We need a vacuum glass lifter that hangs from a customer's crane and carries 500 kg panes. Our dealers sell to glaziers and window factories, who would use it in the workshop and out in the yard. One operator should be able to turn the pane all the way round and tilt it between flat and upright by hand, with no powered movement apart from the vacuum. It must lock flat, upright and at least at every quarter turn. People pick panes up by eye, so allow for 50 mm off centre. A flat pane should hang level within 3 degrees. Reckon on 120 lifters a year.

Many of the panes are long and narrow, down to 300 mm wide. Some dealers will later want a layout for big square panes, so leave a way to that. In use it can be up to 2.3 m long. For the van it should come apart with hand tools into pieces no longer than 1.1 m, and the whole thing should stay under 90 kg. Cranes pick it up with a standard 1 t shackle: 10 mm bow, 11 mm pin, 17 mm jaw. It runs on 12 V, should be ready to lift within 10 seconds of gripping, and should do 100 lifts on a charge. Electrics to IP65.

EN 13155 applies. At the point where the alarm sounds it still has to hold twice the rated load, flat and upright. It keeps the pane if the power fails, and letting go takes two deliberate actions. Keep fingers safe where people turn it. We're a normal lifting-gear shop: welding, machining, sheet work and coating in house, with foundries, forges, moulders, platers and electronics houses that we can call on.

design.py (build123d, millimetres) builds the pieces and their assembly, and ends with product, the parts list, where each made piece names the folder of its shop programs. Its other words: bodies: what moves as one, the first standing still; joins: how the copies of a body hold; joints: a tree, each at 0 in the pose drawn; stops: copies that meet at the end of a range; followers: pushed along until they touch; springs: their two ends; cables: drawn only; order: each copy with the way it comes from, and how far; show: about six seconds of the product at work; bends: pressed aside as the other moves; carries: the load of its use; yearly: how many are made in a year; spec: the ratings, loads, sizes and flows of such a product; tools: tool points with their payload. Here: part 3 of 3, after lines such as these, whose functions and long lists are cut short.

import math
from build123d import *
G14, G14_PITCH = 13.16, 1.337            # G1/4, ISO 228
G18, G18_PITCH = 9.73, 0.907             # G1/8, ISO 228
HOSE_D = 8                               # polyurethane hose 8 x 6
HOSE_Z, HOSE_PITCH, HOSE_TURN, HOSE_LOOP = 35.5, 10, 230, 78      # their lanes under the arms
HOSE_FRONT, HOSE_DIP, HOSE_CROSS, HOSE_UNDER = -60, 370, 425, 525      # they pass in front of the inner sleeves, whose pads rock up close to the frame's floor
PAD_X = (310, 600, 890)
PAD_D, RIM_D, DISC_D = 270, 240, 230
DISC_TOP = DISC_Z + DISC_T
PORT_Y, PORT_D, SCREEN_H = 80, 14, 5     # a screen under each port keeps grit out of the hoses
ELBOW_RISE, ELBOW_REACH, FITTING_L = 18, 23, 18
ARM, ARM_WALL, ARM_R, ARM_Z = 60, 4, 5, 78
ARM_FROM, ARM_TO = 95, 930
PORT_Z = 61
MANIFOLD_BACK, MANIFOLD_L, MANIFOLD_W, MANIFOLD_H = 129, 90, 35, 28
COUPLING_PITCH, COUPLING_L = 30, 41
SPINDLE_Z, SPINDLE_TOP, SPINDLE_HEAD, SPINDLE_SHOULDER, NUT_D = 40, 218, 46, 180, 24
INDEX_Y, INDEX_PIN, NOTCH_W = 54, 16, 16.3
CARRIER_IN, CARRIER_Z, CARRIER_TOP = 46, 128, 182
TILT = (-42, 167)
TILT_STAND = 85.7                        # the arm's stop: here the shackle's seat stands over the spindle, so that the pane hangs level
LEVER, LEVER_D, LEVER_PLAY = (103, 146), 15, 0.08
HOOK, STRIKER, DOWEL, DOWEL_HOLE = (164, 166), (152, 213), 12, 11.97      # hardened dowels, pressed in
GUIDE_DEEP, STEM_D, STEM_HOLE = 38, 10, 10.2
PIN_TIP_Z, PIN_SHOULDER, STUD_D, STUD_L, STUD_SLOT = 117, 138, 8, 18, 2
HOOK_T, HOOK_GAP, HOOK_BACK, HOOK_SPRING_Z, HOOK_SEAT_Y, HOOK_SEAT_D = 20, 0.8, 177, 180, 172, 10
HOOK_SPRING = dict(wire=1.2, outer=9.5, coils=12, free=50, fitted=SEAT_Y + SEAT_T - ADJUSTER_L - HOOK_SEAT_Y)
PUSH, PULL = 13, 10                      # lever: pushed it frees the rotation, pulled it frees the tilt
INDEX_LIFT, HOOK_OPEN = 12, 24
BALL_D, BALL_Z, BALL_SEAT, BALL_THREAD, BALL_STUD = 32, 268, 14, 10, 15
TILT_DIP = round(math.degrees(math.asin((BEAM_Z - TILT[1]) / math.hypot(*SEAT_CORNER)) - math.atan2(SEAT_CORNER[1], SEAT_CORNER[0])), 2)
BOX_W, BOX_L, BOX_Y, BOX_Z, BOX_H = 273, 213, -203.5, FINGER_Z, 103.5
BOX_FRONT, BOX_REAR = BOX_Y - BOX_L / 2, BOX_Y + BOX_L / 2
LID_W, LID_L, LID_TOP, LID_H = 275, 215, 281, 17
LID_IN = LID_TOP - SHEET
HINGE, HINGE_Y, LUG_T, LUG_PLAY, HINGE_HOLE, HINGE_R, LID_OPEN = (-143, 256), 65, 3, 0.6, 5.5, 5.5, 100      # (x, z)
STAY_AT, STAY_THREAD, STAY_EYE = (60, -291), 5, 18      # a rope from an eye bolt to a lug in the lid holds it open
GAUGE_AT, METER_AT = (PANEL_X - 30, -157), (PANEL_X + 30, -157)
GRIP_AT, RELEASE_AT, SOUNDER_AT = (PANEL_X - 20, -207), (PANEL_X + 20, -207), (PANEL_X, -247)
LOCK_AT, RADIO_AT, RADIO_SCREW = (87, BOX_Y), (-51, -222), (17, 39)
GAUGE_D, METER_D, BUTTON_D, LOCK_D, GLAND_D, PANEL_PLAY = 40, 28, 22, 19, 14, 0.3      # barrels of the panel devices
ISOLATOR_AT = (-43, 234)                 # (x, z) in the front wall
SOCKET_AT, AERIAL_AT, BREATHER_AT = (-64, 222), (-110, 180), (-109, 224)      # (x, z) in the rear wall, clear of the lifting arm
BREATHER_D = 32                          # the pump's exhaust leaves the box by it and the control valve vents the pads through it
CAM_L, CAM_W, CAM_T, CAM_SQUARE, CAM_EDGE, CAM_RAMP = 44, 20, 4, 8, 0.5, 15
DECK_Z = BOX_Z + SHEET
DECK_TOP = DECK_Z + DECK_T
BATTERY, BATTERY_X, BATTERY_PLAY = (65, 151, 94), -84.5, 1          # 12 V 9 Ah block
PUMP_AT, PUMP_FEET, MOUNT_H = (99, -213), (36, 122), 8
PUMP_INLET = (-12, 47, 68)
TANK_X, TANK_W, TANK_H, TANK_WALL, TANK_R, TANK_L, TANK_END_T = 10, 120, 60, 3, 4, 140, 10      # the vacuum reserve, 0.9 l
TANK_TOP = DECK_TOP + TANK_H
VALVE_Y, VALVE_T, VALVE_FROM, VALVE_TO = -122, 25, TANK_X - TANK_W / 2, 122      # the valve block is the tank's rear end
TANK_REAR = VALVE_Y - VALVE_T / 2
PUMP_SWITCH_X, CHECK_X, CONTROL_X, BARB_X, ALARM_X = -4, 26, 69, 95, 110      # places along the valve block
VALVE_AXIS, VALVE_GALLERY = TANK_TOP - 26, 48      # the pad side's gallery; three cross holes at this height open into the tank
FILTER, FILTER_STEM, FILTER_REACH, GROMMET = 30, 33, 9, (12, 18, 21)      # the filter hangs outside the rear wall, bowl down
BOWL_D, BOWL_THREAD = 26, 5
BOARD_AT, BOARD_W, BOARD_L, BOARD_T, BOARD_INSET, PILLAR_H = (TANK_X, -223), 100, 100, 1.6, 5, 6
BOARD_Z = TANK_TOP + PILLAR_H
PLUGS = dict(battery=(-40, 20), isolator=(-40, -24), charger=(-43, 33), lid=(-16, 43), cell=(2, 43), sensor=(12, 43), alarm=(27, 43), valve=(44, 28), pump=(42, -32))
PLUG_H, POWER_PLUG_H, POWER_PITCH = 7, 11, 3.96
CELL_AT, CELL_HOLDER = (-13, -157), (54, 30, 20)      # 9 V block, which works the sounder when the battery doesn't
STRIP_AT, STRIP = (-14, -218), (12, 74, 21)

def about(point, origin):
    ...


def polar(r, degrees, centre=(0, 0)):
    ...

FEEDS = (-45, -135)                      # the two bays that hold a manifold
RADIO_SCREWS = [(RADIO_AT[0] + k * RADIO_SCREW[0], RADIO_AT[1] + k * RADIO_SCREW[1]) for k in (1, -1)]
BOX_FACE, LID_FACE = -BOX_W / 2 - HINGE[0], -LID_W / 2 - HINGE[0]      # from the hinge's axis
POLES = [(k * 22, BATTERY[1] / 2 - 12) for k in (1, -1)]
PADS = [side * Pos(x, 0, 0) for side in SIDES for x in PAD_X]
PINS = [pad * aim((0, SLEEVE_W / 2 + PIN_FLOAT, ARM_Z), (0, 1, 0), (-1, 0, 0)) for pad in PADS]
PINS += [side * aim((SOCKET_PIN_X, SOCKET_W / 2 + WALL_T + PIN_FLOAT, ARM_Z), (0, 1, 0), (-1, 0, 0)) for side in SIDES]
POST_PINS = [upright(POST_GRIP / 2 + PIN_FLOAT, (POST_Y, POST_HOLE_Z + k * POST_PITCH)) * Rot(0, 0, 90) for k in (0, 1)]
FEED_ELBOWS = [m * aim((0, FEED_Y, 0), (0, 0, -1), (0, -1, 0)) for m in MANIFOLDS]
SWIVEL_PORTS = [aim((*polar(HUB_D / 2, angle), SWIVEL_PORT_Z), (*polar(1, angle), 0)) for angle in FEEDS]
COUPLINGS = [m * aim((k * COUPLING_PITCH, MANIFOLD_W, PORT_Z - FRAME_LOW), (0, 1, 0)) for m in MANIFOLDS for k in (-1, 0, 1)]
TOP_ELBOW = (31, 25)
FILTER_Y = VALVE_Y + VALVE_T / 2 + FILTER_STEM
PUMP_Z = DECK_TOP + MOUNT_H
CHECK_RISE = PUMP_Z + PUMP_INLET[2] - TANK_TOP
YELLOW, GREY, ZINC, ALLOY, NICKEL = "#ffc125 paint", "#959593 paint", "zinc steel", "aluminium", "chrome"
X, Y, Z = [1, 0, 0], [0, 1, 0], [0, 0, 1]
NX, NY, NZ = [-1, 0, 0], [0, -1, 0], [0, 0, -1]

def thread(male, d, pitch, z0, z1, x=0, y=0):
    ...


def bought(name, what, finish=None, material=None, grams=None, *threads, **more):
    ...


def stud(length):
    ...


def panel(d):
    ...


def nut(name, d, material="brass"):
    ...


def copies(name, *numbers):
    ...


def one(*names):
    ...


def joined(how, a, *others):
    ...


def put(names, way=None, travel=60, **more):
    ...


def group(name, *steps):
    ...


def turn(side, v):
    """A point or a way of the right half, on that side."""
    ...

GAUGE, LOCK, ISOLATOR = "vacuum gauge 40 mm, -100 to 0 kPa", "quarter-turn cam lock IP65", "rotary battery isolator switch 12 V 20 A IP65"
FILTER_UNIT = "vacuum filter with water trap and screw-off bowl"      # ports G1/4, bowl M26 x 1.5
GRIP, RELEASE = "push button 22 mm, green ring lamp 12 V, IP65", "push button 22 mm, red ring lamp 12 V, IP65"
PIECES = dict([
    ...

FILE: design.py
    bought("Block plug", "short socket plug G1/8", NICKEL, "brass", 3, thread(True, G18, G18_PITCH, 0, -5)),
    bought("Coupling", "self-closing quick coupling G1/4 for 8 mm hose", "#a8a29c paint", "brass", 75, stud(9)),
    bought("Ball knob", "ball knob 32 mm with steel bush M10", "black plastic", "bakelite", 22, thread(False, BALL_THREAD, 1.5, 0, BALL_STUD + 2)),
    bought("Buffer", "rubber buffer 40x30 with M8 stud, 70 Shore A", "black rubber", "rubber NR", 65, thread(True, 8, 1.25, 0, 23)),
    bought("Battery", "sealed lead-acid battery 12 V 9 Ah", "dark grey plastic", "ABS", 2600),
    bought("Pump", "diaphragm vacuum pump 12 V 48 W, 25 l/min, -85 kPa", ALLOY, "aluminium", 950),
    bought("Pump mount", "rubber mount 12x8, M4 male and female", "black rubber", "rubber NR", 4,
           thread(True, 4, 0.7, 0, -5), thread(False, 4, 0.7, MOUNT_H, MOUNT_H - 6)),
    bought("Pillar", "stud-welding bush M3, 6x6", ALLOY, "aluminium", 0.4, thread(False, 3, 0.5, PILLAR_H, 1)),
    bought("Filter", FILTER_UNIT, ALLOY, "aluminium", 60, thread(False, G14, G14_PITCH, 0, 9), thread(False, G14, G14_PITCH, FILTER, FILTER - 10),
           {"male": False, "d": BOWL_D, "pitch": 1.5, "from": [FILTER / 2, 0, FILTER / 2], "to": [FILTER / 2 - BOWL_THREAD, 0, FILTER / 2]}),
    bought("Filter bowl", FILTER_UNIT, "clear", "PA12", 8, thread(True, BOWL_D, 1.5, 0, -BOWL_THREAD)),
    bought("Filter elbow", "long swivel elbow G1/4, both ends male", NICKEL, "brass", 45, stud(7),
           {**stud(7), "from": [FILTER_REACH, 0, FILTER_STEM], "to": [FILTER_REACH + 7, 0, FILTER_STEM]}),
    bought("Grommet", "grommet 12x18x2", "black rubber", "rubber EPDM", 2),
    bought("Pump switch", "vacuum switch G1/4, one dry contact: shuts at -74 kPa, opens at -78 kPa", "black plastic", "brass", 55, stud(7)),
    bought("Alarm switch", "two-stage vacuum switch G1/4, two dry contacts: one shut beyond -20 kPa, one shut short of -70 kPa", "black plastic", "brass", 60, stud(7)),
    bought("Control valve", "bistable vacuum solenoid valve 3/2, 6 mm bore, flanged, with its seals; two coils 12 V 4 W", "black plastic", "aluminium", 160),
    bought("Check valve", "elbow check valve G1/4 for 8 mm hose", NICKEL, "brass", 35, stud(8)),
    bought("Alarm battery", "9 V alkaline block in a self-adhesive holder", "black plastic", "ABS", 55),
    bought("Gauge barb", "hose barb M5 for 4 mm hose", NICKEL, "brass", 2, thread(True, 5, 0.8, 0, -4)),
    bought("Aerial", "stub aerial 433 MHz, M14, IP67", "black plastic", "PA6", 18, panel(GLAND_D)),
    bought("Charging socket", "charging socket 12 V 3 A, IP67, with cap", "black plastic", "PA6", 10, panel(GLAND_D)),
    bought("Breather", "membrane breather M32x1.5, IP66, 16 l/min at 12 mbar", "black plastic", "PC", 16, thread(True, BREATHER_D, 1.5, 0, -10)),
    bought("Breather nut", "panel nut M32x1.5", NICKEL, "brass", None, thread(False, BREATHER_D, 1.5, 0, 3.5)),
    bought("Bonded seal", "bonded seal M6, 6.7x11x1, steel with NBR lip", ZINC, "steel", 0.4),
    bought("Sealing screw", "button head sealing screw M3x8, O-ring under its head", "stainless steel", "stainless steel", 0.7, thread(True, 3, 0.5, 0, -8)),
    bought("Eye bolt", "eye bolt M5", ZINC, "steel", 7, thread(True, STAY_THREAD, 0.8, 0, -5)),
    bought("Isolator", ISOLATOR, "#e8a81c plastic", "PA6", 35, panel(BUTTON_D)), bought("Isolator knob", ISOLATOR, "#e8322a plastic", "PA6", 6),
    bought("Isolator cap", ISOLATOR, "stainless steel", "stainless steel", 3),
    bought("Gauge", GAUGE, NICKEL, "stainless steel", 70, panel(GAUGE_D)), bought("Gauge dial", GAUGE, "white plastic", "aluminium", 3),
    bought("Gauge hand", GAUGE, "black plastic", "aluminium", 0.1),
    bought("Voltmeter", "round digital voltmeter 12 V, IP65", "#45474a plastic", "PC", 25, panel(METER_D)),
    bought("Sounder", "piezo sounder 6 to 15 V, 20 mA, 95 dB, IP65", "#333333 plastic", "ABS", 22, panel(METER_D)),
    bought("Grip button", GRIP, "stainless steel", "stainless steel", 30, panel(BUTTON_D)), bought("Grip cap", GRIP, "#45e465 plastic", "PC", 2),
    bought("Release button", RELEASE, "stainless steel", "stainless steel", 30, panel(BUTTON_D)), bought("Release cap", RELEASE, "#ff4a45 plastic", "PC", 2),
    bought("Lid lock", LOCK, ZINC, "zinc", 18, panel(LOCK_D)), bought("Lock core", LOCK, ZINC, "zinc", 10, thread(False, 4, 0.7, -7 - CAM_T, 2 - CAM_T)),
    nut("Gauge nut", GAUGE_D), nut("Meter nut", METER_D), nut("Button nut", BUTTON_D), nut("Lock nut", LOCK_D), nut("Gland nut", GLAND_D),
    bought("Radio receiver", "radio receiver 433 MHz, 12 V, two relay contacts", "black plastic", "ABS", 55,
           *[thread(False, 3, 0.5, 0, -8, *about(p, RADIO_AT)) for p in RADIO_SCREWS]),
    bought("Terminal strip", "self-adhesive terminal strip, 10 ways", "grey plastic", "PA6", 25),
])


def pad_copies(n):
    return [f"{name}-{n}" for name in ("Pad disc", "Pad seal", "Pad flange", "Sleeve", "Hose elbow", "Port plug", "Pad screen")] + pad_bolts(n)


def pad_bolts(n):
    return copies("Pad bolt", *range(4 * n - 3, 4 * n + 1))


SIX = range(1, 7)
FOUR, EIGHT = range(1, 5), range(1, 9)
WALLS = copies("Bay wall", *FOUR)
CLIPPED = copies("Cross pin", *EIGHT) + copies("Post pin", 1, 2)
CROSS_PIECES = one("Spindle block", "Bridge", "Spring seat", "Tail plate", "Stop bar", "Shelf")

# Arms, pads and post are moved to other sockets and holes by taking out their pins and tail bolts; here they stay in the in-line layout, with the post in its top place
BODIES = {
    "carrier": [],
    "frame": one("Top plate", "Bottom plate", "Hub", "Lip seal", "Swivel", "Index disc") + WALLS
    + [c for name in ("Arm", "Tail nut", "Tail washer", "Tail bolt", "Handle", "Manifold", "Gallery plug", "Hose fitting", "Bearing cup", "Swivel O-ring") for c in copies(name, 1, 2)]
    + copies("Screw M5", *FOUR) + copies("Swivel screw", *FOUR) + copies("Hose elbow", 8, 9) + copies("Coupling", *SIX) + copies("Index screw", *EIGHT) + copies("Hub screw", *EIGHT),
    "lifting arm": one("Web", "Striker", "Buffer", "Buffer knob", "Tilt pin", "Tilt washer", "Tilt nut", "Post", "Eye plate")
    + [c for name in ("Root cheek", "Beam cheek", "Head plate") for c in copies(name, 1, 2)],
    "lever": one("Rocker hub", "Lever shaft", "Lever rod", "Ball knob", "Screw M6") + copies("Rocker", 1, 2),
    "index pin": one("Index pin", "Index head"),
    "hook": one("Tilt hook", "Lift pin"),
    "lid": one("Lid", "Gasket", "Gauge", "Gauge dial", "Gauge hand", "Gauge nut", "Voltmeter", "Sounder", "Grip button", "Grip cap", "Release button",
               "Release cap", "Lid lock", "Lock nut", "Radio receiver", "Terminal strip")
    + copies("Lid lug", 1, 2) + ["Box lug-3"] + copies("Meter nut", 1, 2) + copies("Button nut", 2, 3) + copies("Sealing screw", 1, 2),
    "cam": one("Lock core", "Lock cam", "Cam washer") + ["Screw M4-7"],
    "isolator knob": one("Isolator knob", "Isolator cap"),
    **{f"pad {n}": pad_copies(n) for n in SIX},
    **{f"pin {n}": [pin, f"R-clip-{n}"] for n, pin in enumerate(CLIPPED, 1)},
}

# Welds are MAG fillets. Over the last 40 mm of each socket the walls are bevelled and welded right through to both plates, and round their ends.
# The box's welds are TIG seams, watertight at its corners and all round its neck, and the tank's are TIG seams, airtight.
# Ports are sealed with PTFE tape. Screws in metal without a lock nut are set with medium threadlocker, which also seals the pad bolts; the tail bolts are tightened dry, to 80 N m.
# Socket cap screws are class 12.9, hexagon bolts 8.8.
JOINS = [
    *[j for n in SIX for j in joined("weld", f"Sleeve-{n}", f"Pad flange-{n}") + joined("glue", f"Pad seal-{n}", f"Pad disc-{n}")],
    *[[f"R-clip-{n}", pin, "snap"] for n, pin in enumerate(CLIPPED, 1)],
    *joined("weld", "Top plate-1", *WALLS, *copies("Handle", 1, 2)), *joined("weld", "Bottom plate-1", *WALLS),
    *[[f"Tail nut-{n}", f"Arm-{n}", "weld"] for n in (1, 2)],
    *joined("press", "Hub-1", "Bearing cup-1", "Bearing cup-2", "Lip seal-1"),
    *joined("press", "Spindle-1", "Bearing cone-1"),
    *[j for n in (1, 2) for j in joined("weld", f"Carrier side-{n}", *CROSS_PIECES) + joined("press", f"Carrier side-{n}", f"Tilt bush-{n}", "Hook pivot-1")],
    *joined("press", "Tilt hook-1", "Lift pin-1"),
    *joined("weld", "Rocker hub-1", "Rocker-1", "Rocker-2"), *joined("weld", "Lever shaft-1", "Lever rod-1"),
    *[j for n in (1, 2) for j in joined("weld", f"Beam cheek-{n}", "Web-1", f"Root cheek-{n}", f"Head plate-{n}")
      + joined("weld", "Web-1", f"Head plate-{n}") + joined("press", f"Root cheek-{n}", "Striker-1")],
    *joined("weld", "Post-1", "Eye plate-1"),
    *joined("weld", "Box-1", "Box neck-1", "Box lug-1", "Box lug-2"), *joined("weld", "Lid-1", "Lid lug-1", "Lid lug-2", "Box lug-3"),
    *joined("weld", "Tank-1", "Valve block-1", "Tank end-1", *copies("Pillar", *FOUR)), *joined("glue", "Tank-1", "Alarm battery-1"),
    *joined("press", "Mounting plate-1", *copies("Box stud", *FOUR)),
    *joined("glue", "Lid-1", "Gasket-1", "Terminal strip-1"), *joined("glue", "Battery strap-1", "Battery cushion-1"),
]

JOINTS = [
    {"name": "rotation", "type": "hinge", "on": "carrier", "moves": "frame", "at": [0, 0, ARM_Z], "axis": Z,
     "after": {"lever": -PUSH}, "holds_by": ["Index pin-1", "Index disc-1"]},
    {"name": "tilt", "type": "hinge", "on": "carrier", "moves": "lifting arm", "at": [0, *TILT], "axis": X, "range": [-TILT_DIP, TILT_STAND],
     "after": {"lever": PULL}, "holds_by": ["Tilt hook-1", "Striker-1"]},
    {"name": "lever", "type": "hinge", "on": "carrier", "moves": "lever", "at": [0, *LEVER], "axis": X, "range": [-PUSH, PULL], "holds_by": "hand"},
    {"name": "index pin", "type": "slide", "on": "carrier", "moves": "index pin", "at": [0, INDEX_Y, PIN_SHOULDER], "axis": Z, "range": [0, INDEX_LIFT]},
    {"name": "hook", "type": "hinge", "on": "carrier", "moves": "hook", "at": [0, *HOOK], "axis": NX, "range": [0, HOOK_OPEN]},
    {"name": "lid", "type": "hinge", "on": "carrier", "moves": "lid", "at": [HINGE[0], BOX_Y, HINGE[1]], "axis": NY, "range": [0, LID_OPEN],
     "after": {"lid lock": 90}, "holds_by": ["Lock cam-1", "Box neck-1"]},
    {"name": "lid lock", "type": "hinge", "on": "lid", "moves": "cam", "at": [*LOCK_AT, LID_TOP], "axis": NZ, "range": [0, 90]},
    {"name": "isolator", "type": "hinge", "on": "carrier", "moves": "isolator knob", "at": [ISOLATOR_AT[0], BOX_FRONT, ISOLATOR_AT[1]], "axis": Y, "range": [0, 90]},
    *[{"name": f"pad {n} rock", "type": "hinge", "on": "frame", "moves": f"pad {n}", "at": [p.position.X, 0, ARM_Z], "axis": Y, "slack": True}
      for n, p in enumerate(PADS, 1)],
    *[{"name": f"pin {n}", "type": "hinge", "on": "frame" if p in PINS else "lifting arm", "moves": f"pin {n}", "at": list(p.position),
       "axis": Y if p in PINS else X, "slack": True} for n, p in enumerate(PINS + POST_PINS, 1)],      # each can turn in its holes
]


def pad_steps(n):
    side = 1 if n <= 3 else -1
    return [group(f"pad {n}", put(f"Pad flange-{n}"), put(f"Sleeve-{n}", Z), put(f"Pad disc-{n}", NZ), put(pad_bolts(n), Z, 30),
                  put([f"Hose elbow-{n}", f"Port plug-{n}"], Z, 20), put(f"Pad screen-{n}", NZ, 15), put(f"Pad seal-{n}", NZ, 30)),
            put(f"@pad {n}", turn(side, X), ARM_TO + PAD_D / 2 - PAD_X[(n - 1) % 3]), *pin_steps(n, side)]


def pin_steps(n, side):
    return [put(f"Cross pin-{n}", turn(side, Y), 90), put(f"R-clip-{n}", turn(side, X), 35)]


def manifold_steps(n, side):
    out = [side, -1, 0]
    return [group(f"manifold {n}", put(f"Manifold-{n}"), put(f"Gallery plug-{n}", [-1, -side, 0], 15), put(copies("Coupling", 3 * n - 2, 3 * n - 1, 3 * n), out, 20),
                  put(f"Hose elbow-{7 + n}", NZ, 20)),
            put(f"@manifold {n}", out, 70), put(copies("Screw M5", 2 * n - 1, 2 * n), NZ, 25)]


def arm_steps(n, side):
    return [group(f"arm {n}", put(f"Arm-{n}"), put(f"Tail nut-{n}", turn(side, NX))), put(f"@arm {n}", turn(side, X), 160), *pin_steps(6 + n, side),
            put(f"Tail washer-{n}", NZ, 20), put(f"Tail bolt-{n}", NZ, 40)]


ORDER = [
    # centre frame
    put("Top plate-1"), put(WALLS, NZ), put("Bottom plate-1", NZ), put(copies("Handle", 1, 2), Z),
    group("hub", put("Hub-1"), put(["Bearing cup-1", "Bearing cone-1"], NZ, 45), put("Bearing collar-1", Z, 60), put(["Bearing cup-2", "Bearing cone-2"], Z, 40),
          put("Lip seal-1", Z, 20), put("Spindle-1", NZ, 195), put("Spacer-1", Z, 120)),
    put("@hub", NZ, 190), put(copies("Hub screw", *EIGHT), NZ, 25), put("Index disc-1", Z, 110), put(copies("Index screw", *EIGHT), Z, 25),
    # carrier with its locks
    group("rocker", put("Rocker hub-1"), put("Rocker-1", X), put("Rocker-2", NX)),
    group("lever", put("Lever shaft-1"), put("Lever rod-1", Z, 20), put("Ball knob-1", Z, 25)),
    group("hook", put("Tilt hook-1"), put("Lift pin-1", X)),
    group("carrier", put("Spindle block-1"), put("Carrier side-1", X), put("Carrier side-2", NX), put("Bridge-1", Z), put("Spring seat-1", Z), put("Tail plate-1", Z),
          put("Stop bar-1", Z), put("Shelf-1", Z), put("Tilt bush-1", X, 20), put("Tilt bush-2", NX, 20),
          put("Index spring-1", NZ, 45), put("Index pin-1", NZ, 80), put("Index head-1", Z, 30),
          put("@hook", NZ, 100), put("Hook pivot-1", X, 80), put("Hook spring-1", Y, 110), put("Spring screw-1", Y),
          put("@rocker", NZ), put("@lever", X, 80), put("Screw M6-1", Z, 45)),
    put("@carrier", Z, 110), put("Spindle washer-1", Z, 45), put("Spindle nut-1", Z, 45), put(one("Elbow base", "Spindle elbow", "Elbow collet"), Z, 20),
    group("swivel", put("Swivel-1"), put("Swivel O-ring-1", Z, 20), put("Swivel O-ring-2", Z, 15), put("Hose fitting-1", [1, -1, 0], 15), put("Hose fitting-2", [-1, -1, 0], 15)),
    put("@swivel", NZ, 40), put(copies("Swivel screw", *FOUR), NZ, 30),
    # lifting arm
    group("lifting arm", put("Web-1"), put("Beam cheek-1", X), put("Beam cheek-2", NX), put("Head plate-1", X), put("Head plate-2", NX),
          put("Root cheek-1", X), put("Root cheek-2", NX), put("Buffer-1", NZ, 30), put("Buffer knob-1", Z, 40)),
    put("@lifting arm", Z, 130), put("Tilt pin-1", X, 125), put("Tilt washer-1", NX, 35), put("Tilt nut-1", NX, 35), put("Striker-1", NX, 100),
    group("post", put("Eye plate-1"), put("Post-1", Z)), put("@post", Y), put(copies("Post pin", 1, 2), X, 100), put(copies("R-clip", 9, 10), Z, 30),
    # control box
    group("tank", put("Valve block-1"), put("Tank-1", NY), put("Tank end-1", NY), put(copies("Pillar", *FOUR), Z, 15), put("Block plug-1", X, 15), put("Gauge barb-1", NY, 15),
          put("Check valve-1", Z, 20), put(one("Pump switch", "Alarm switch"), Z, 20), put("Control valve-1", Z), put(copies("Valve screw", 1, 2), Z),
          put("Control board-1", Z, 20), put(copies("Screw M3", *FOUR), Z, 20), put("Alarm battery-1", Z)),
    group("chassis", put("Mounting plate-1"), put(copies("Box stud", *FOUR), Z, 30), put("@tank", Z), put(copies("Tank screw", *FOUR), NZ, 25), put("Eye bolt-1", Z),
          put(copies("Pump mount", *FOUR), Z), put("Pump-1", Z, 80), put(copies("Screw M4", 3, 4, 5, 6), Z, 80)),
    group("box", put("Box-1"), put("Box neck-1", Z), put(copies("Box lug", 1, 2), NX), put("@chassis", Z, 150),
          put(one("Aerial", "Charging socket", "Breather", "Grommet"), Y, 20),
          put("Gland nut-2", path=[[0, -35, 0], [0, 0, 110]]), put(one("Gland nut", "Breather nut"), path=[[0, -35, 0], [15, 0, 0], [0, 0, 110]])),
    put(copies("Bonded seal", *FOUR), Z, 20), put("@box", Z, 120),
    put(copies("Box nut", 1, 2), path=[[0, 0, -10.5], [-230, 0, 0]]), put(copies("Box nut", 3, 4), path=[[0, 0, -10.5], [230, 0, 0]]),
    group("filter", put(one("Filter", "Filter bowl")), put("Hose elbow-7", NX, 20), put("Filter elbow-1", X, 20)), put("@filter", path=[[0, 25, 0], [0, 0, 130]]),
    put("Button nut-1", path=[[0, 15, 0], [0, 0, 70]]), put(one("Isolator", "Isolator knob", "Isolator cap"), NY, 30),
    put("Battery-1", Z, 120), group("strap", put("Battery strap-1"), put("Battery cushion-1", NZ, 100)), put("@strap", Z, 120), put(copies("Screw M4", 1, 2), Z, 120),
    group("lid", put("Lid-1"), put(copies("Lid lug", 1, 2), NX), put("Box lug-3", NZ), put("Gasket-1", NZ), put(one("Gauge", "Gauge dial", "Gauge hand"), Z), put(one("Voltmeter", "Sounder"), Z),
          put(one("Grip button", "Grip cap"), Z), put(one("Release button", "Release cap"), Z), put(one("Lid lock", "Lock core"), Z),
          put("Gauge nut-1", NZ), put(copies("Meter nut", 1, 2), NZ), put(copies("Button nut", 2, 3), NZ), put("Lock nut-1", NZ),
          put("Radio receiver-1", NZ), put(copies("Sealing screw", 1, 2), Z, 15), put("Terminal strip-1", NZ),
          put("Lock cam-1", NZ), put("Cam washer-1", NZ), put("Screw M4-7", NZ)),
    put("@lid", Z), put("Screw M5-5", Y, 25), put("Screw M5-6", NY, 25), put("Hinge nut-1", NY, 15), put("Hinge nut-2", Y, 15),
    # manifolds, arms and pads
    *manifold_steps(1, 1), *manifold_steps(2, -1),
    *arm_steps(1, 1), *arm_steps(2, -1),
    *[step for n in SIX for step in pad_steps(n)],
]


def route(d, finish, *corners, r=None):
    """A line through corners (body, x, y, z) or (body, x, y, z, radius), which is bent round each of them."""
    spots, through = [Vector(*c[1:4]) for c in corners], []
    ways = [(b - a).normalized() for a, b in zip(spots, spots[1:])]
    through.append((corners[0][0], spots[0], ways[0]))
    for corner, spot, come, go in zip(corners[1:], spots[1:], ways, ways[1:]):
        radius, half = corner[4] if len(corner) > 4 else r or 3.5 * d, math.radians(come.get_angle(go)) / 2
        lead, bow = radius * math.tan(half), radius / math.cos(half) - radius
        arc = [(spot - come * lead, come), (spot + (go - come).normalized() * bow, (come + go).normalized()), (spot + go * lead, go)]
        through += [(corner[0], *point) for point in (arc if half > 0.5 else arc[::2]) if (point[0] - through[-1][1]).length > 1]
    through = [p for p in through if (p[1] - spots[-1]).length > 1] + [(corners[-1][0], spots[-1], ways[-1])]
    return {"d": d, "finish": finish, "through": [[body, [round(v, 2) for v in at], [round(v, 3) for v in way]] for body, at, way in through]}


def on(body, *corners):
    return [(body, *c) for c in corners]


def plug_at(name, height=PLUG_H, pole=0):
    return BOARD_AT[0] + PLUGS[name][0], BOARD_AT[1] + PLUGS[name][1] + pole * POWER_PITCH / 2, BOARD_Z + BOARD_T + height


def rise(point, z):
    return *point[:2], z


def pad_hose(n):      # from its coupling, past the inner sleeve, under the arm and through the other sleeves, to the pad's elbow
    side, pad = 1 if n <= 3 else -1, (n - 1) % 3
    lane = 1 - pad if side > 0 else pad - 1
    mouth = MANIFOLD_BACK + MANIFOLD_W + COUPLING_L
    x, y = (mouth + lane * COUPLING_PITCH) / math.sqrt(2), (lane * COUPLING_PITCH - mouth) / math.sqrt(2)
    turn_x, back, elbow_z = HOSE_TURN - lane * HOSE_PITCH, PAD_X[pad] + HOSE_LOOP, DISC_TOP + ELBOW_RISE
    if side < 0 and pad == 0:      # this elbow lies in front, so its hose comes round from the outside
        front = y - 2 * HOSE_D
        corners = on("frame", (x, y, PORT_Z), (x + y - front, front, PORT_Z))
    else:
        front = HOSE_FRONT + lane * HOSE_PITCH
        corners = on("frame", (x, y, PORT_Z), (turn_x, y + x - turn_x, PORT_Z, (turn_x - x) / 1.8), (turn_x, front, PORT_Z))
    corners += on("frame", (HOSE_DIP, front, PORT_Z), (HOSE_CROSS, front, elbow_z))
    if pad == 0:
        corners += on("frame", (HOSE_CROSS, side * PORT_Y, elbow_z))
    else:
        corners += on("frame", (HOSE_UNDER, lane * HOSE_PITCH, elbow_z)) + on(f"pad {n}", (back, lane * HOSE_PITCH, HOSE_Z), (back, side * PORT_Y, elbow_z))
    corners += on(f"pad {n}", (PAD_X[pad] + ELBOW_REACH, side * PORT_Y, elbow_z))
    return route(HOSE_D, "clear", *[(body, side * u, *rest) for body, u, *rest in corners])


def feed_hose(n):      # from a manifold, under the frame, to the swivel
    start, end = (FEED_ELBOWS[n] * Pos(ELBOW_REACH, 0, ELBOW_RISE)).position, (SWIVEL_PORTS[n] * Pos(0, 0, FITTING_L)).position
    way = Vector(*polar(15, FEEDS[n]))
    return route(HOSE_D, "clear", *on("frame", start, start - way, end + way, end), r=60)


ELBOW_Z, FILTER_X, CHECK_Z = SPINDLE_TOP + TOP_ELBOW[0], ALARM_X - FILTER_REACH - FILTER - ELBOW_RISE, TANK_TOP + CHECK_RISE
INLET = (PUMP_AT[0] + PUMP_INLET[0] - 13.5, PUMP_AT[1] + PUMP_INLET[1], CHECK_Z)
PLUS, MINUS = ((BATTERY_X + x, BOX_Y + y, DECK_Z + BATTERY[2] + 3.5) for x, y in POLES)
STRIP_X, LEAD_Z = STRIP_AT[0] + STRIP[0] / 2, LID_TOP - 19


def lid_lead(d, y, device):
    """From the terminal strip to the contacts of a device in the lid."""
    if y == device[1]:
        return route(d, "black rubber", *on("lid", (STRIP_X, y, LEAD_Z), (device[0] - 7, y, LEAD_Z)))
    return route(d, "black rubber", *on("lid", (STRIP_X, y, LEAD_Z), (device[0], y, LEAD_Z), (device[0], device[1] - 7, LEAD_Z)))


def to_plug(d, finish, name, z, *corners, pole=0, r=None):
    """Through corners, and from the height z down into a plug of the board."""
    plug = plug_at(name, POWER_PLUG_H if name in ("battery", "isolator", "pump") else PLUG_H, pole)
    return route(d, finish, *on("carrier", *corners, rise(plug, z), plug), r=r or 2 * d)


# Supply, all: battery 12 V 9 Ah -> J1 -> 10 A blade fuse F1 -> J2 and the isolator -> 12 V rail, 4.5 A at most; U1 makes 5 V, 20 mA, for the controller U2.
#   The charger (14.4 V, 2 A) comes in by its socket, J3 and diode D1, ahead of the isolator. Behind the 1.1 A resettable fuse F2 lie all thin wires.
#   Without power the control valve stays where it is, and the check valve keeps the vacuum.
# Pump, 4 A: Q1 and relay K1, J4, 2 x 1 mm2. Pump switch, a dry contact: input of U2, J6, 2 x 0.25 mm2. Control valve, two coils of 0.33 A: J5, 4 x 0.25 mm2.
# Release takes two actions and two switches in series: the release contact itself feeds the vent coil, and U2 earths it by Q2 only once grip and release have
#   both been held for 2 s. The receiver's two relay contacts lie across the two buttons; its two-key hand transmitter is an accessory and isn't drawn.
# Warning: the battery or the 9 V block BT1, by a diode each -> the alarm switch's first contact, shut while a pane hangs on the pads -> sounder -> its second
#   contact, shut short of -70 kPa; J9, 4 x 0.25 mm2. No controller lies in this path. Q7, beside the second contact, sounds it as soon as U2 loses its supply.
# Lid loom, J7, 8 x 0.25 mm2, to the terminal strip; from there the grip and release buttons, their lamps (Q5, Q6), the sounder, the voltmeter and the receiver.
# Vacuum: pad - screen - hose - coupling - manifold - hose - swivel - hollow spindle - hose - filter - gauge and alarm switch - control valve - tank with its
#   pump switch - check valve - hose - pump - box - breather. Release shuts the tank and vents only the pads and hoses, 1.4 l.
#   At grip the tank draws them to -30 kPa at once; the pump reaches -70 kPa in 7 s and -78 kPa in 12 s.
#   At the alarm's -70 kPa one pad holds 3.7 kN. Under the rated pane lying flat the most loaded one carries 1.0 to 1.5 kN, and up to 1.8 kN under a short, stiff one;
#   upright, the six hold twice its weight against sliding.
CABLES = [
    *[pad_hose(n) for n in SIX], feed_hose(0), feed_hose(1),
    route(HOSE_D, "clear", *on("carrier", (0, -TOP_ELBOW[1] - 3, ELBOW_Z), (0, FILTER_Y, ELBOW_Z), (FILTER_X, FILTER_Y, ELBOW_Z), (FILTER_X, FILTER_Y, VALVE_AXIS + ELBOW_REACH)), r=22),
    route(HOSE_D, "clear", *on("carrier", (CHECK_X, VALVE_Y - ELBOW_REACH, CHECK_Z), (CHECK_X, *INLET[1:]), INLET), r=21),
    route(4, "clear", *on("carrier", (BARB_X, TANK_REAR - 8, VALVE_AXIS), (BARB_X, -154, VALVE_AXIS), (BARB_X, -154, 232), (60, -138.5, 232), (-25, -138.5, 232),
                          (-40, -116, 246), (-113, -116, 246)),
          *on("lid", (-113, -116, 270), (-113, GAUGE_AT[1], 270), (-45, GAUGE_AT[1], 270), (-28, GAUGE_AT[1], LID_TOP - 26), (GAUGE_AT[0] - 12, GAUGE_AT[1], LID_TOP - 26)), r=11),
    to_plug(3, "red plastic", "battery", 254, (PLUS[0] + 3.15, *PLUS[1:]), (-48, *PLUS[1:]), (-48, -155, 252), (-48, -198, 252), pole=-1),
    to_plug(3, "black plastic", "battery", 254, (MINUS[0], MINUS[1] + 4, MINUS[2]), (MINUS[0], -122, MINUS[2]), (-43, -122, 252), (-43, -190, 252), pole=1),
    *[to_plug(3, "red plastic", "isolator", 256 - 2 * k, (ISOLATOR_AT[0] + 3 * k, BOX_FRONT + 23, ISOLATOR_AT[1] + 3), (ISOLATOR_AT[0] + 3 * k, -279, ISOLATOR_AT[1] + 3),
              (ISOLATOR_AT[0] + 3 * k, -272, 256 - 2 * k), pole=-2 * k) for k in (1, -1)],
    to_plug(4, "black rubber", "charger", 248, (SOCKET_AT[0], BOX_REAR - 15, SOCKET_AT[1]), (SOCKET_AT[0], -121, SOCKET_AT[1]), (-58, -121, 235), (-46, -121, 235), (-46, -165, 235),
            (-44, -180, 247), r=6),
    to_plug(5, "black rubber", "pump", 258, (PUMP_AT[0], plug_at("pump")[1], PUMP_Z + 47), (PUMP_AT[0], plug_at("pump")[1], 258)),
    to_plug(4, "black rubber", "valve", 252, (CONTROL_X - 10, VALVE_Y - 9.5, 252), (CONTROL_X - 10, -170, 252)),
    to_plug(3, "black rubber", "sensor", 256, (PUMP_SWITCH_X, VALVE_Y - 11, 256), (PUMP_SWITCH_X, -141, 256), (plug_at("sensor")[0], -143, 256)),
    to_plug(4, "black rubber", "alarm", 257, (ALARM_X, VALVE_Y - 11, 257), (ALARM_X, plug_at("alarm")[1], 257)),
    to_plug(2, "black rubber", "cell", 250, (CELL_AT[0] + CELL_HOLDER[0] / 2, -166, 236), (19, -166, 236), (19, -166, 250)),
    route(6, "black rubber", *on("carrier", plug_at("lid"), rise(plug_at("lid"), 254), (-30, -169, 255), (-50, -169, 265), (-113, -169, 265)),
          *on("lid", (-113, -280, 274), (STRIP_AT[0], -280, 270), (STRIP_AT[0], STRIP_AT[1] - STRIP[1] / 2, 270)), r=11),
    route(3, "black rubber", *on("carrier", (AERIAL_AT[0], BOX_REAR - 15, AERIAL_AT[1]), (AERIAL_AT[0], -123, AERIAL_AT[1]), (-121, -123, 230)),
          *on("lid", (-121, -123, 275), (-121, -200, 275), (RADIO_AT[0] - 25, -200, 275))),
    lid_lead(4, GRIP_AT[1], GRIP_AT), lid_lead(4, -230, RELEASE_AT), lid_lead(3, SOUNDER_AT[1], SOUNDER_AT), lid_lead(3, -189, METER_AT),
    route(4, "black rubber", *on("lid", (STRIP_X - STRIP[0], RADIO_AT[1], LID_IN - 7), (RADIO_AT[0] + 25, RADIO_AT[1], LID_IN - 7))),
    # the lid's stay: plastic-coated wire rope, 2 mm, crimped through its two eyes
    route(2, "clear", *on("carrier", (STAY_AT[0] + 8, STAY_AT[1], DECK_TOP + STAY_EYE - 8), (125, STAY_AT[1], DECK_TOP + STAY_EYE - 8), (125, STAY_AT[1], 216), (-30, STAY_AT[1], 216)),
          *on("lid", (-30, STAY_AT[1], 250), (*STAY_AT, 250), (*STAY_AT, LID_IN - BOX_FACE - HINGE_R)), r=14),
]

product = {
    "name": "Six-pad vacuum glass lifter, 500 kg",
    "yearly": 120,
    "pieces": PIECES,
    "bodies": BODIES,
    "joins": JOINS,
    "joints": JOINTS,
    "stops": [{"joint": "tilt", "at": -TILT_DIP, "between": ["Web-1", "Spring seat-1"]}, {"joint": "tilt", "at": TILT_STAND, "between": ["Root cheek-1", "Stop bar-1"]},
              {"joint": "lever", "at": -PUSH, "between": ["Rocker-1", "Bridge-1"]}, {"joint": "lever", "at": PULL, "between": ["Rocker-1", "Bridge-1"]},
              {"joint": "hook", "at": HOOK_OPEN, "between": ["Tilt hook-1", "Bridge-1"]},
              {"joint": "lid", "at": LID_OPEN, "between": ["Lid lug-1", "Box-1"]}],      # the stay comes taut just before and takes the force
    "followers": [{"joint": "index pin", "between": ["Index head-1", "Rocker-1"], "toward": -1}, {"joint": "hook", "between": ["Lift pin-1", "Rocker-1"], "toward": -1}],
    "bends": [["Buffer-1", "Tail plate-1"]],
    "springs": [{"copy": "Index spring-1", "from": ["index pin", [0, INDEX_Y, PIN_SHOULDER]], "to": ["carrier", [0, INDEX_Y, CARRIER_Z + GUIDE_DEEP]]},
                {"copy": "Hook spring-1", "from": ["hook", [0, HOOK_SEAT_Y, HOOK_SPRING_Z]], "to": ["carrier", [0, HOOK_SEAT_Y + HOOK_SPRING["fitted"], HOOK_SPRING_Z]]}],
    "cables": CABLES,
    "order": ORDER,
    "carries": [{"on": copies("Pad disc", *SIX), "newtons": 4905}],
    "tools": [{"on": "Hub-1", "at": [0, 0, 0], "payload_kg": 500}],
    "show": [{"move": {"lever": PULL}, "seconds": 0.4}, {"move": {"tilt": TILT_STAND}, "seconds": 1.4}, {"move": {"lever": -PUSH}, "seconds": 0.5},
             {"move": {"rotation": 360}, "seconds": 3}, {"move": {"lever": PULL}, "seconds": 0.4}, {"move": {"tilt": 0}, "seconds": 1.2}, {"move": {"lever": 0}, "seconds": 0.3}],
    "spec": {"grams": 82000, "size": [2050, None, None], "volts": 12, "watts": 54, "ip": 65,
             "mates": [["Pad disc-1", "G1/4"], ["Manifold-1", "G1/4"], ["Spindle-1", "G1/4"]],
             "loads": [{"joint": "rotation", "newton_metres": 245}, {"joint": "tilt", "newton_metres": 920}],
             "flows": [*[{"of": "air", "bar": -0.8, "in": list((c * Pos(0, 0, 10)).position), "out": list((f * Pos(8, 0, ELBOW_RISE)).position), "bore": 4}
                         for c, f in zip(COUPLINGS[::3], FEED_ELBOWS)],
                       {"of": "air", "bar": -0.8, "in": list((SWIVEL_PORTS[0] * Pos(0, 0, 2)).position), "out": [0, -8, ELBOW_Z], "bore": 4},
                       {"of": "air", "bar": -0.8, "in": [FILTER_X, FILTER_Y, VALVE_AXIS + 8], "out": [TANK_X, TANK_REAR - 10, VALVE_AXIS], "bore": 4}]},
}
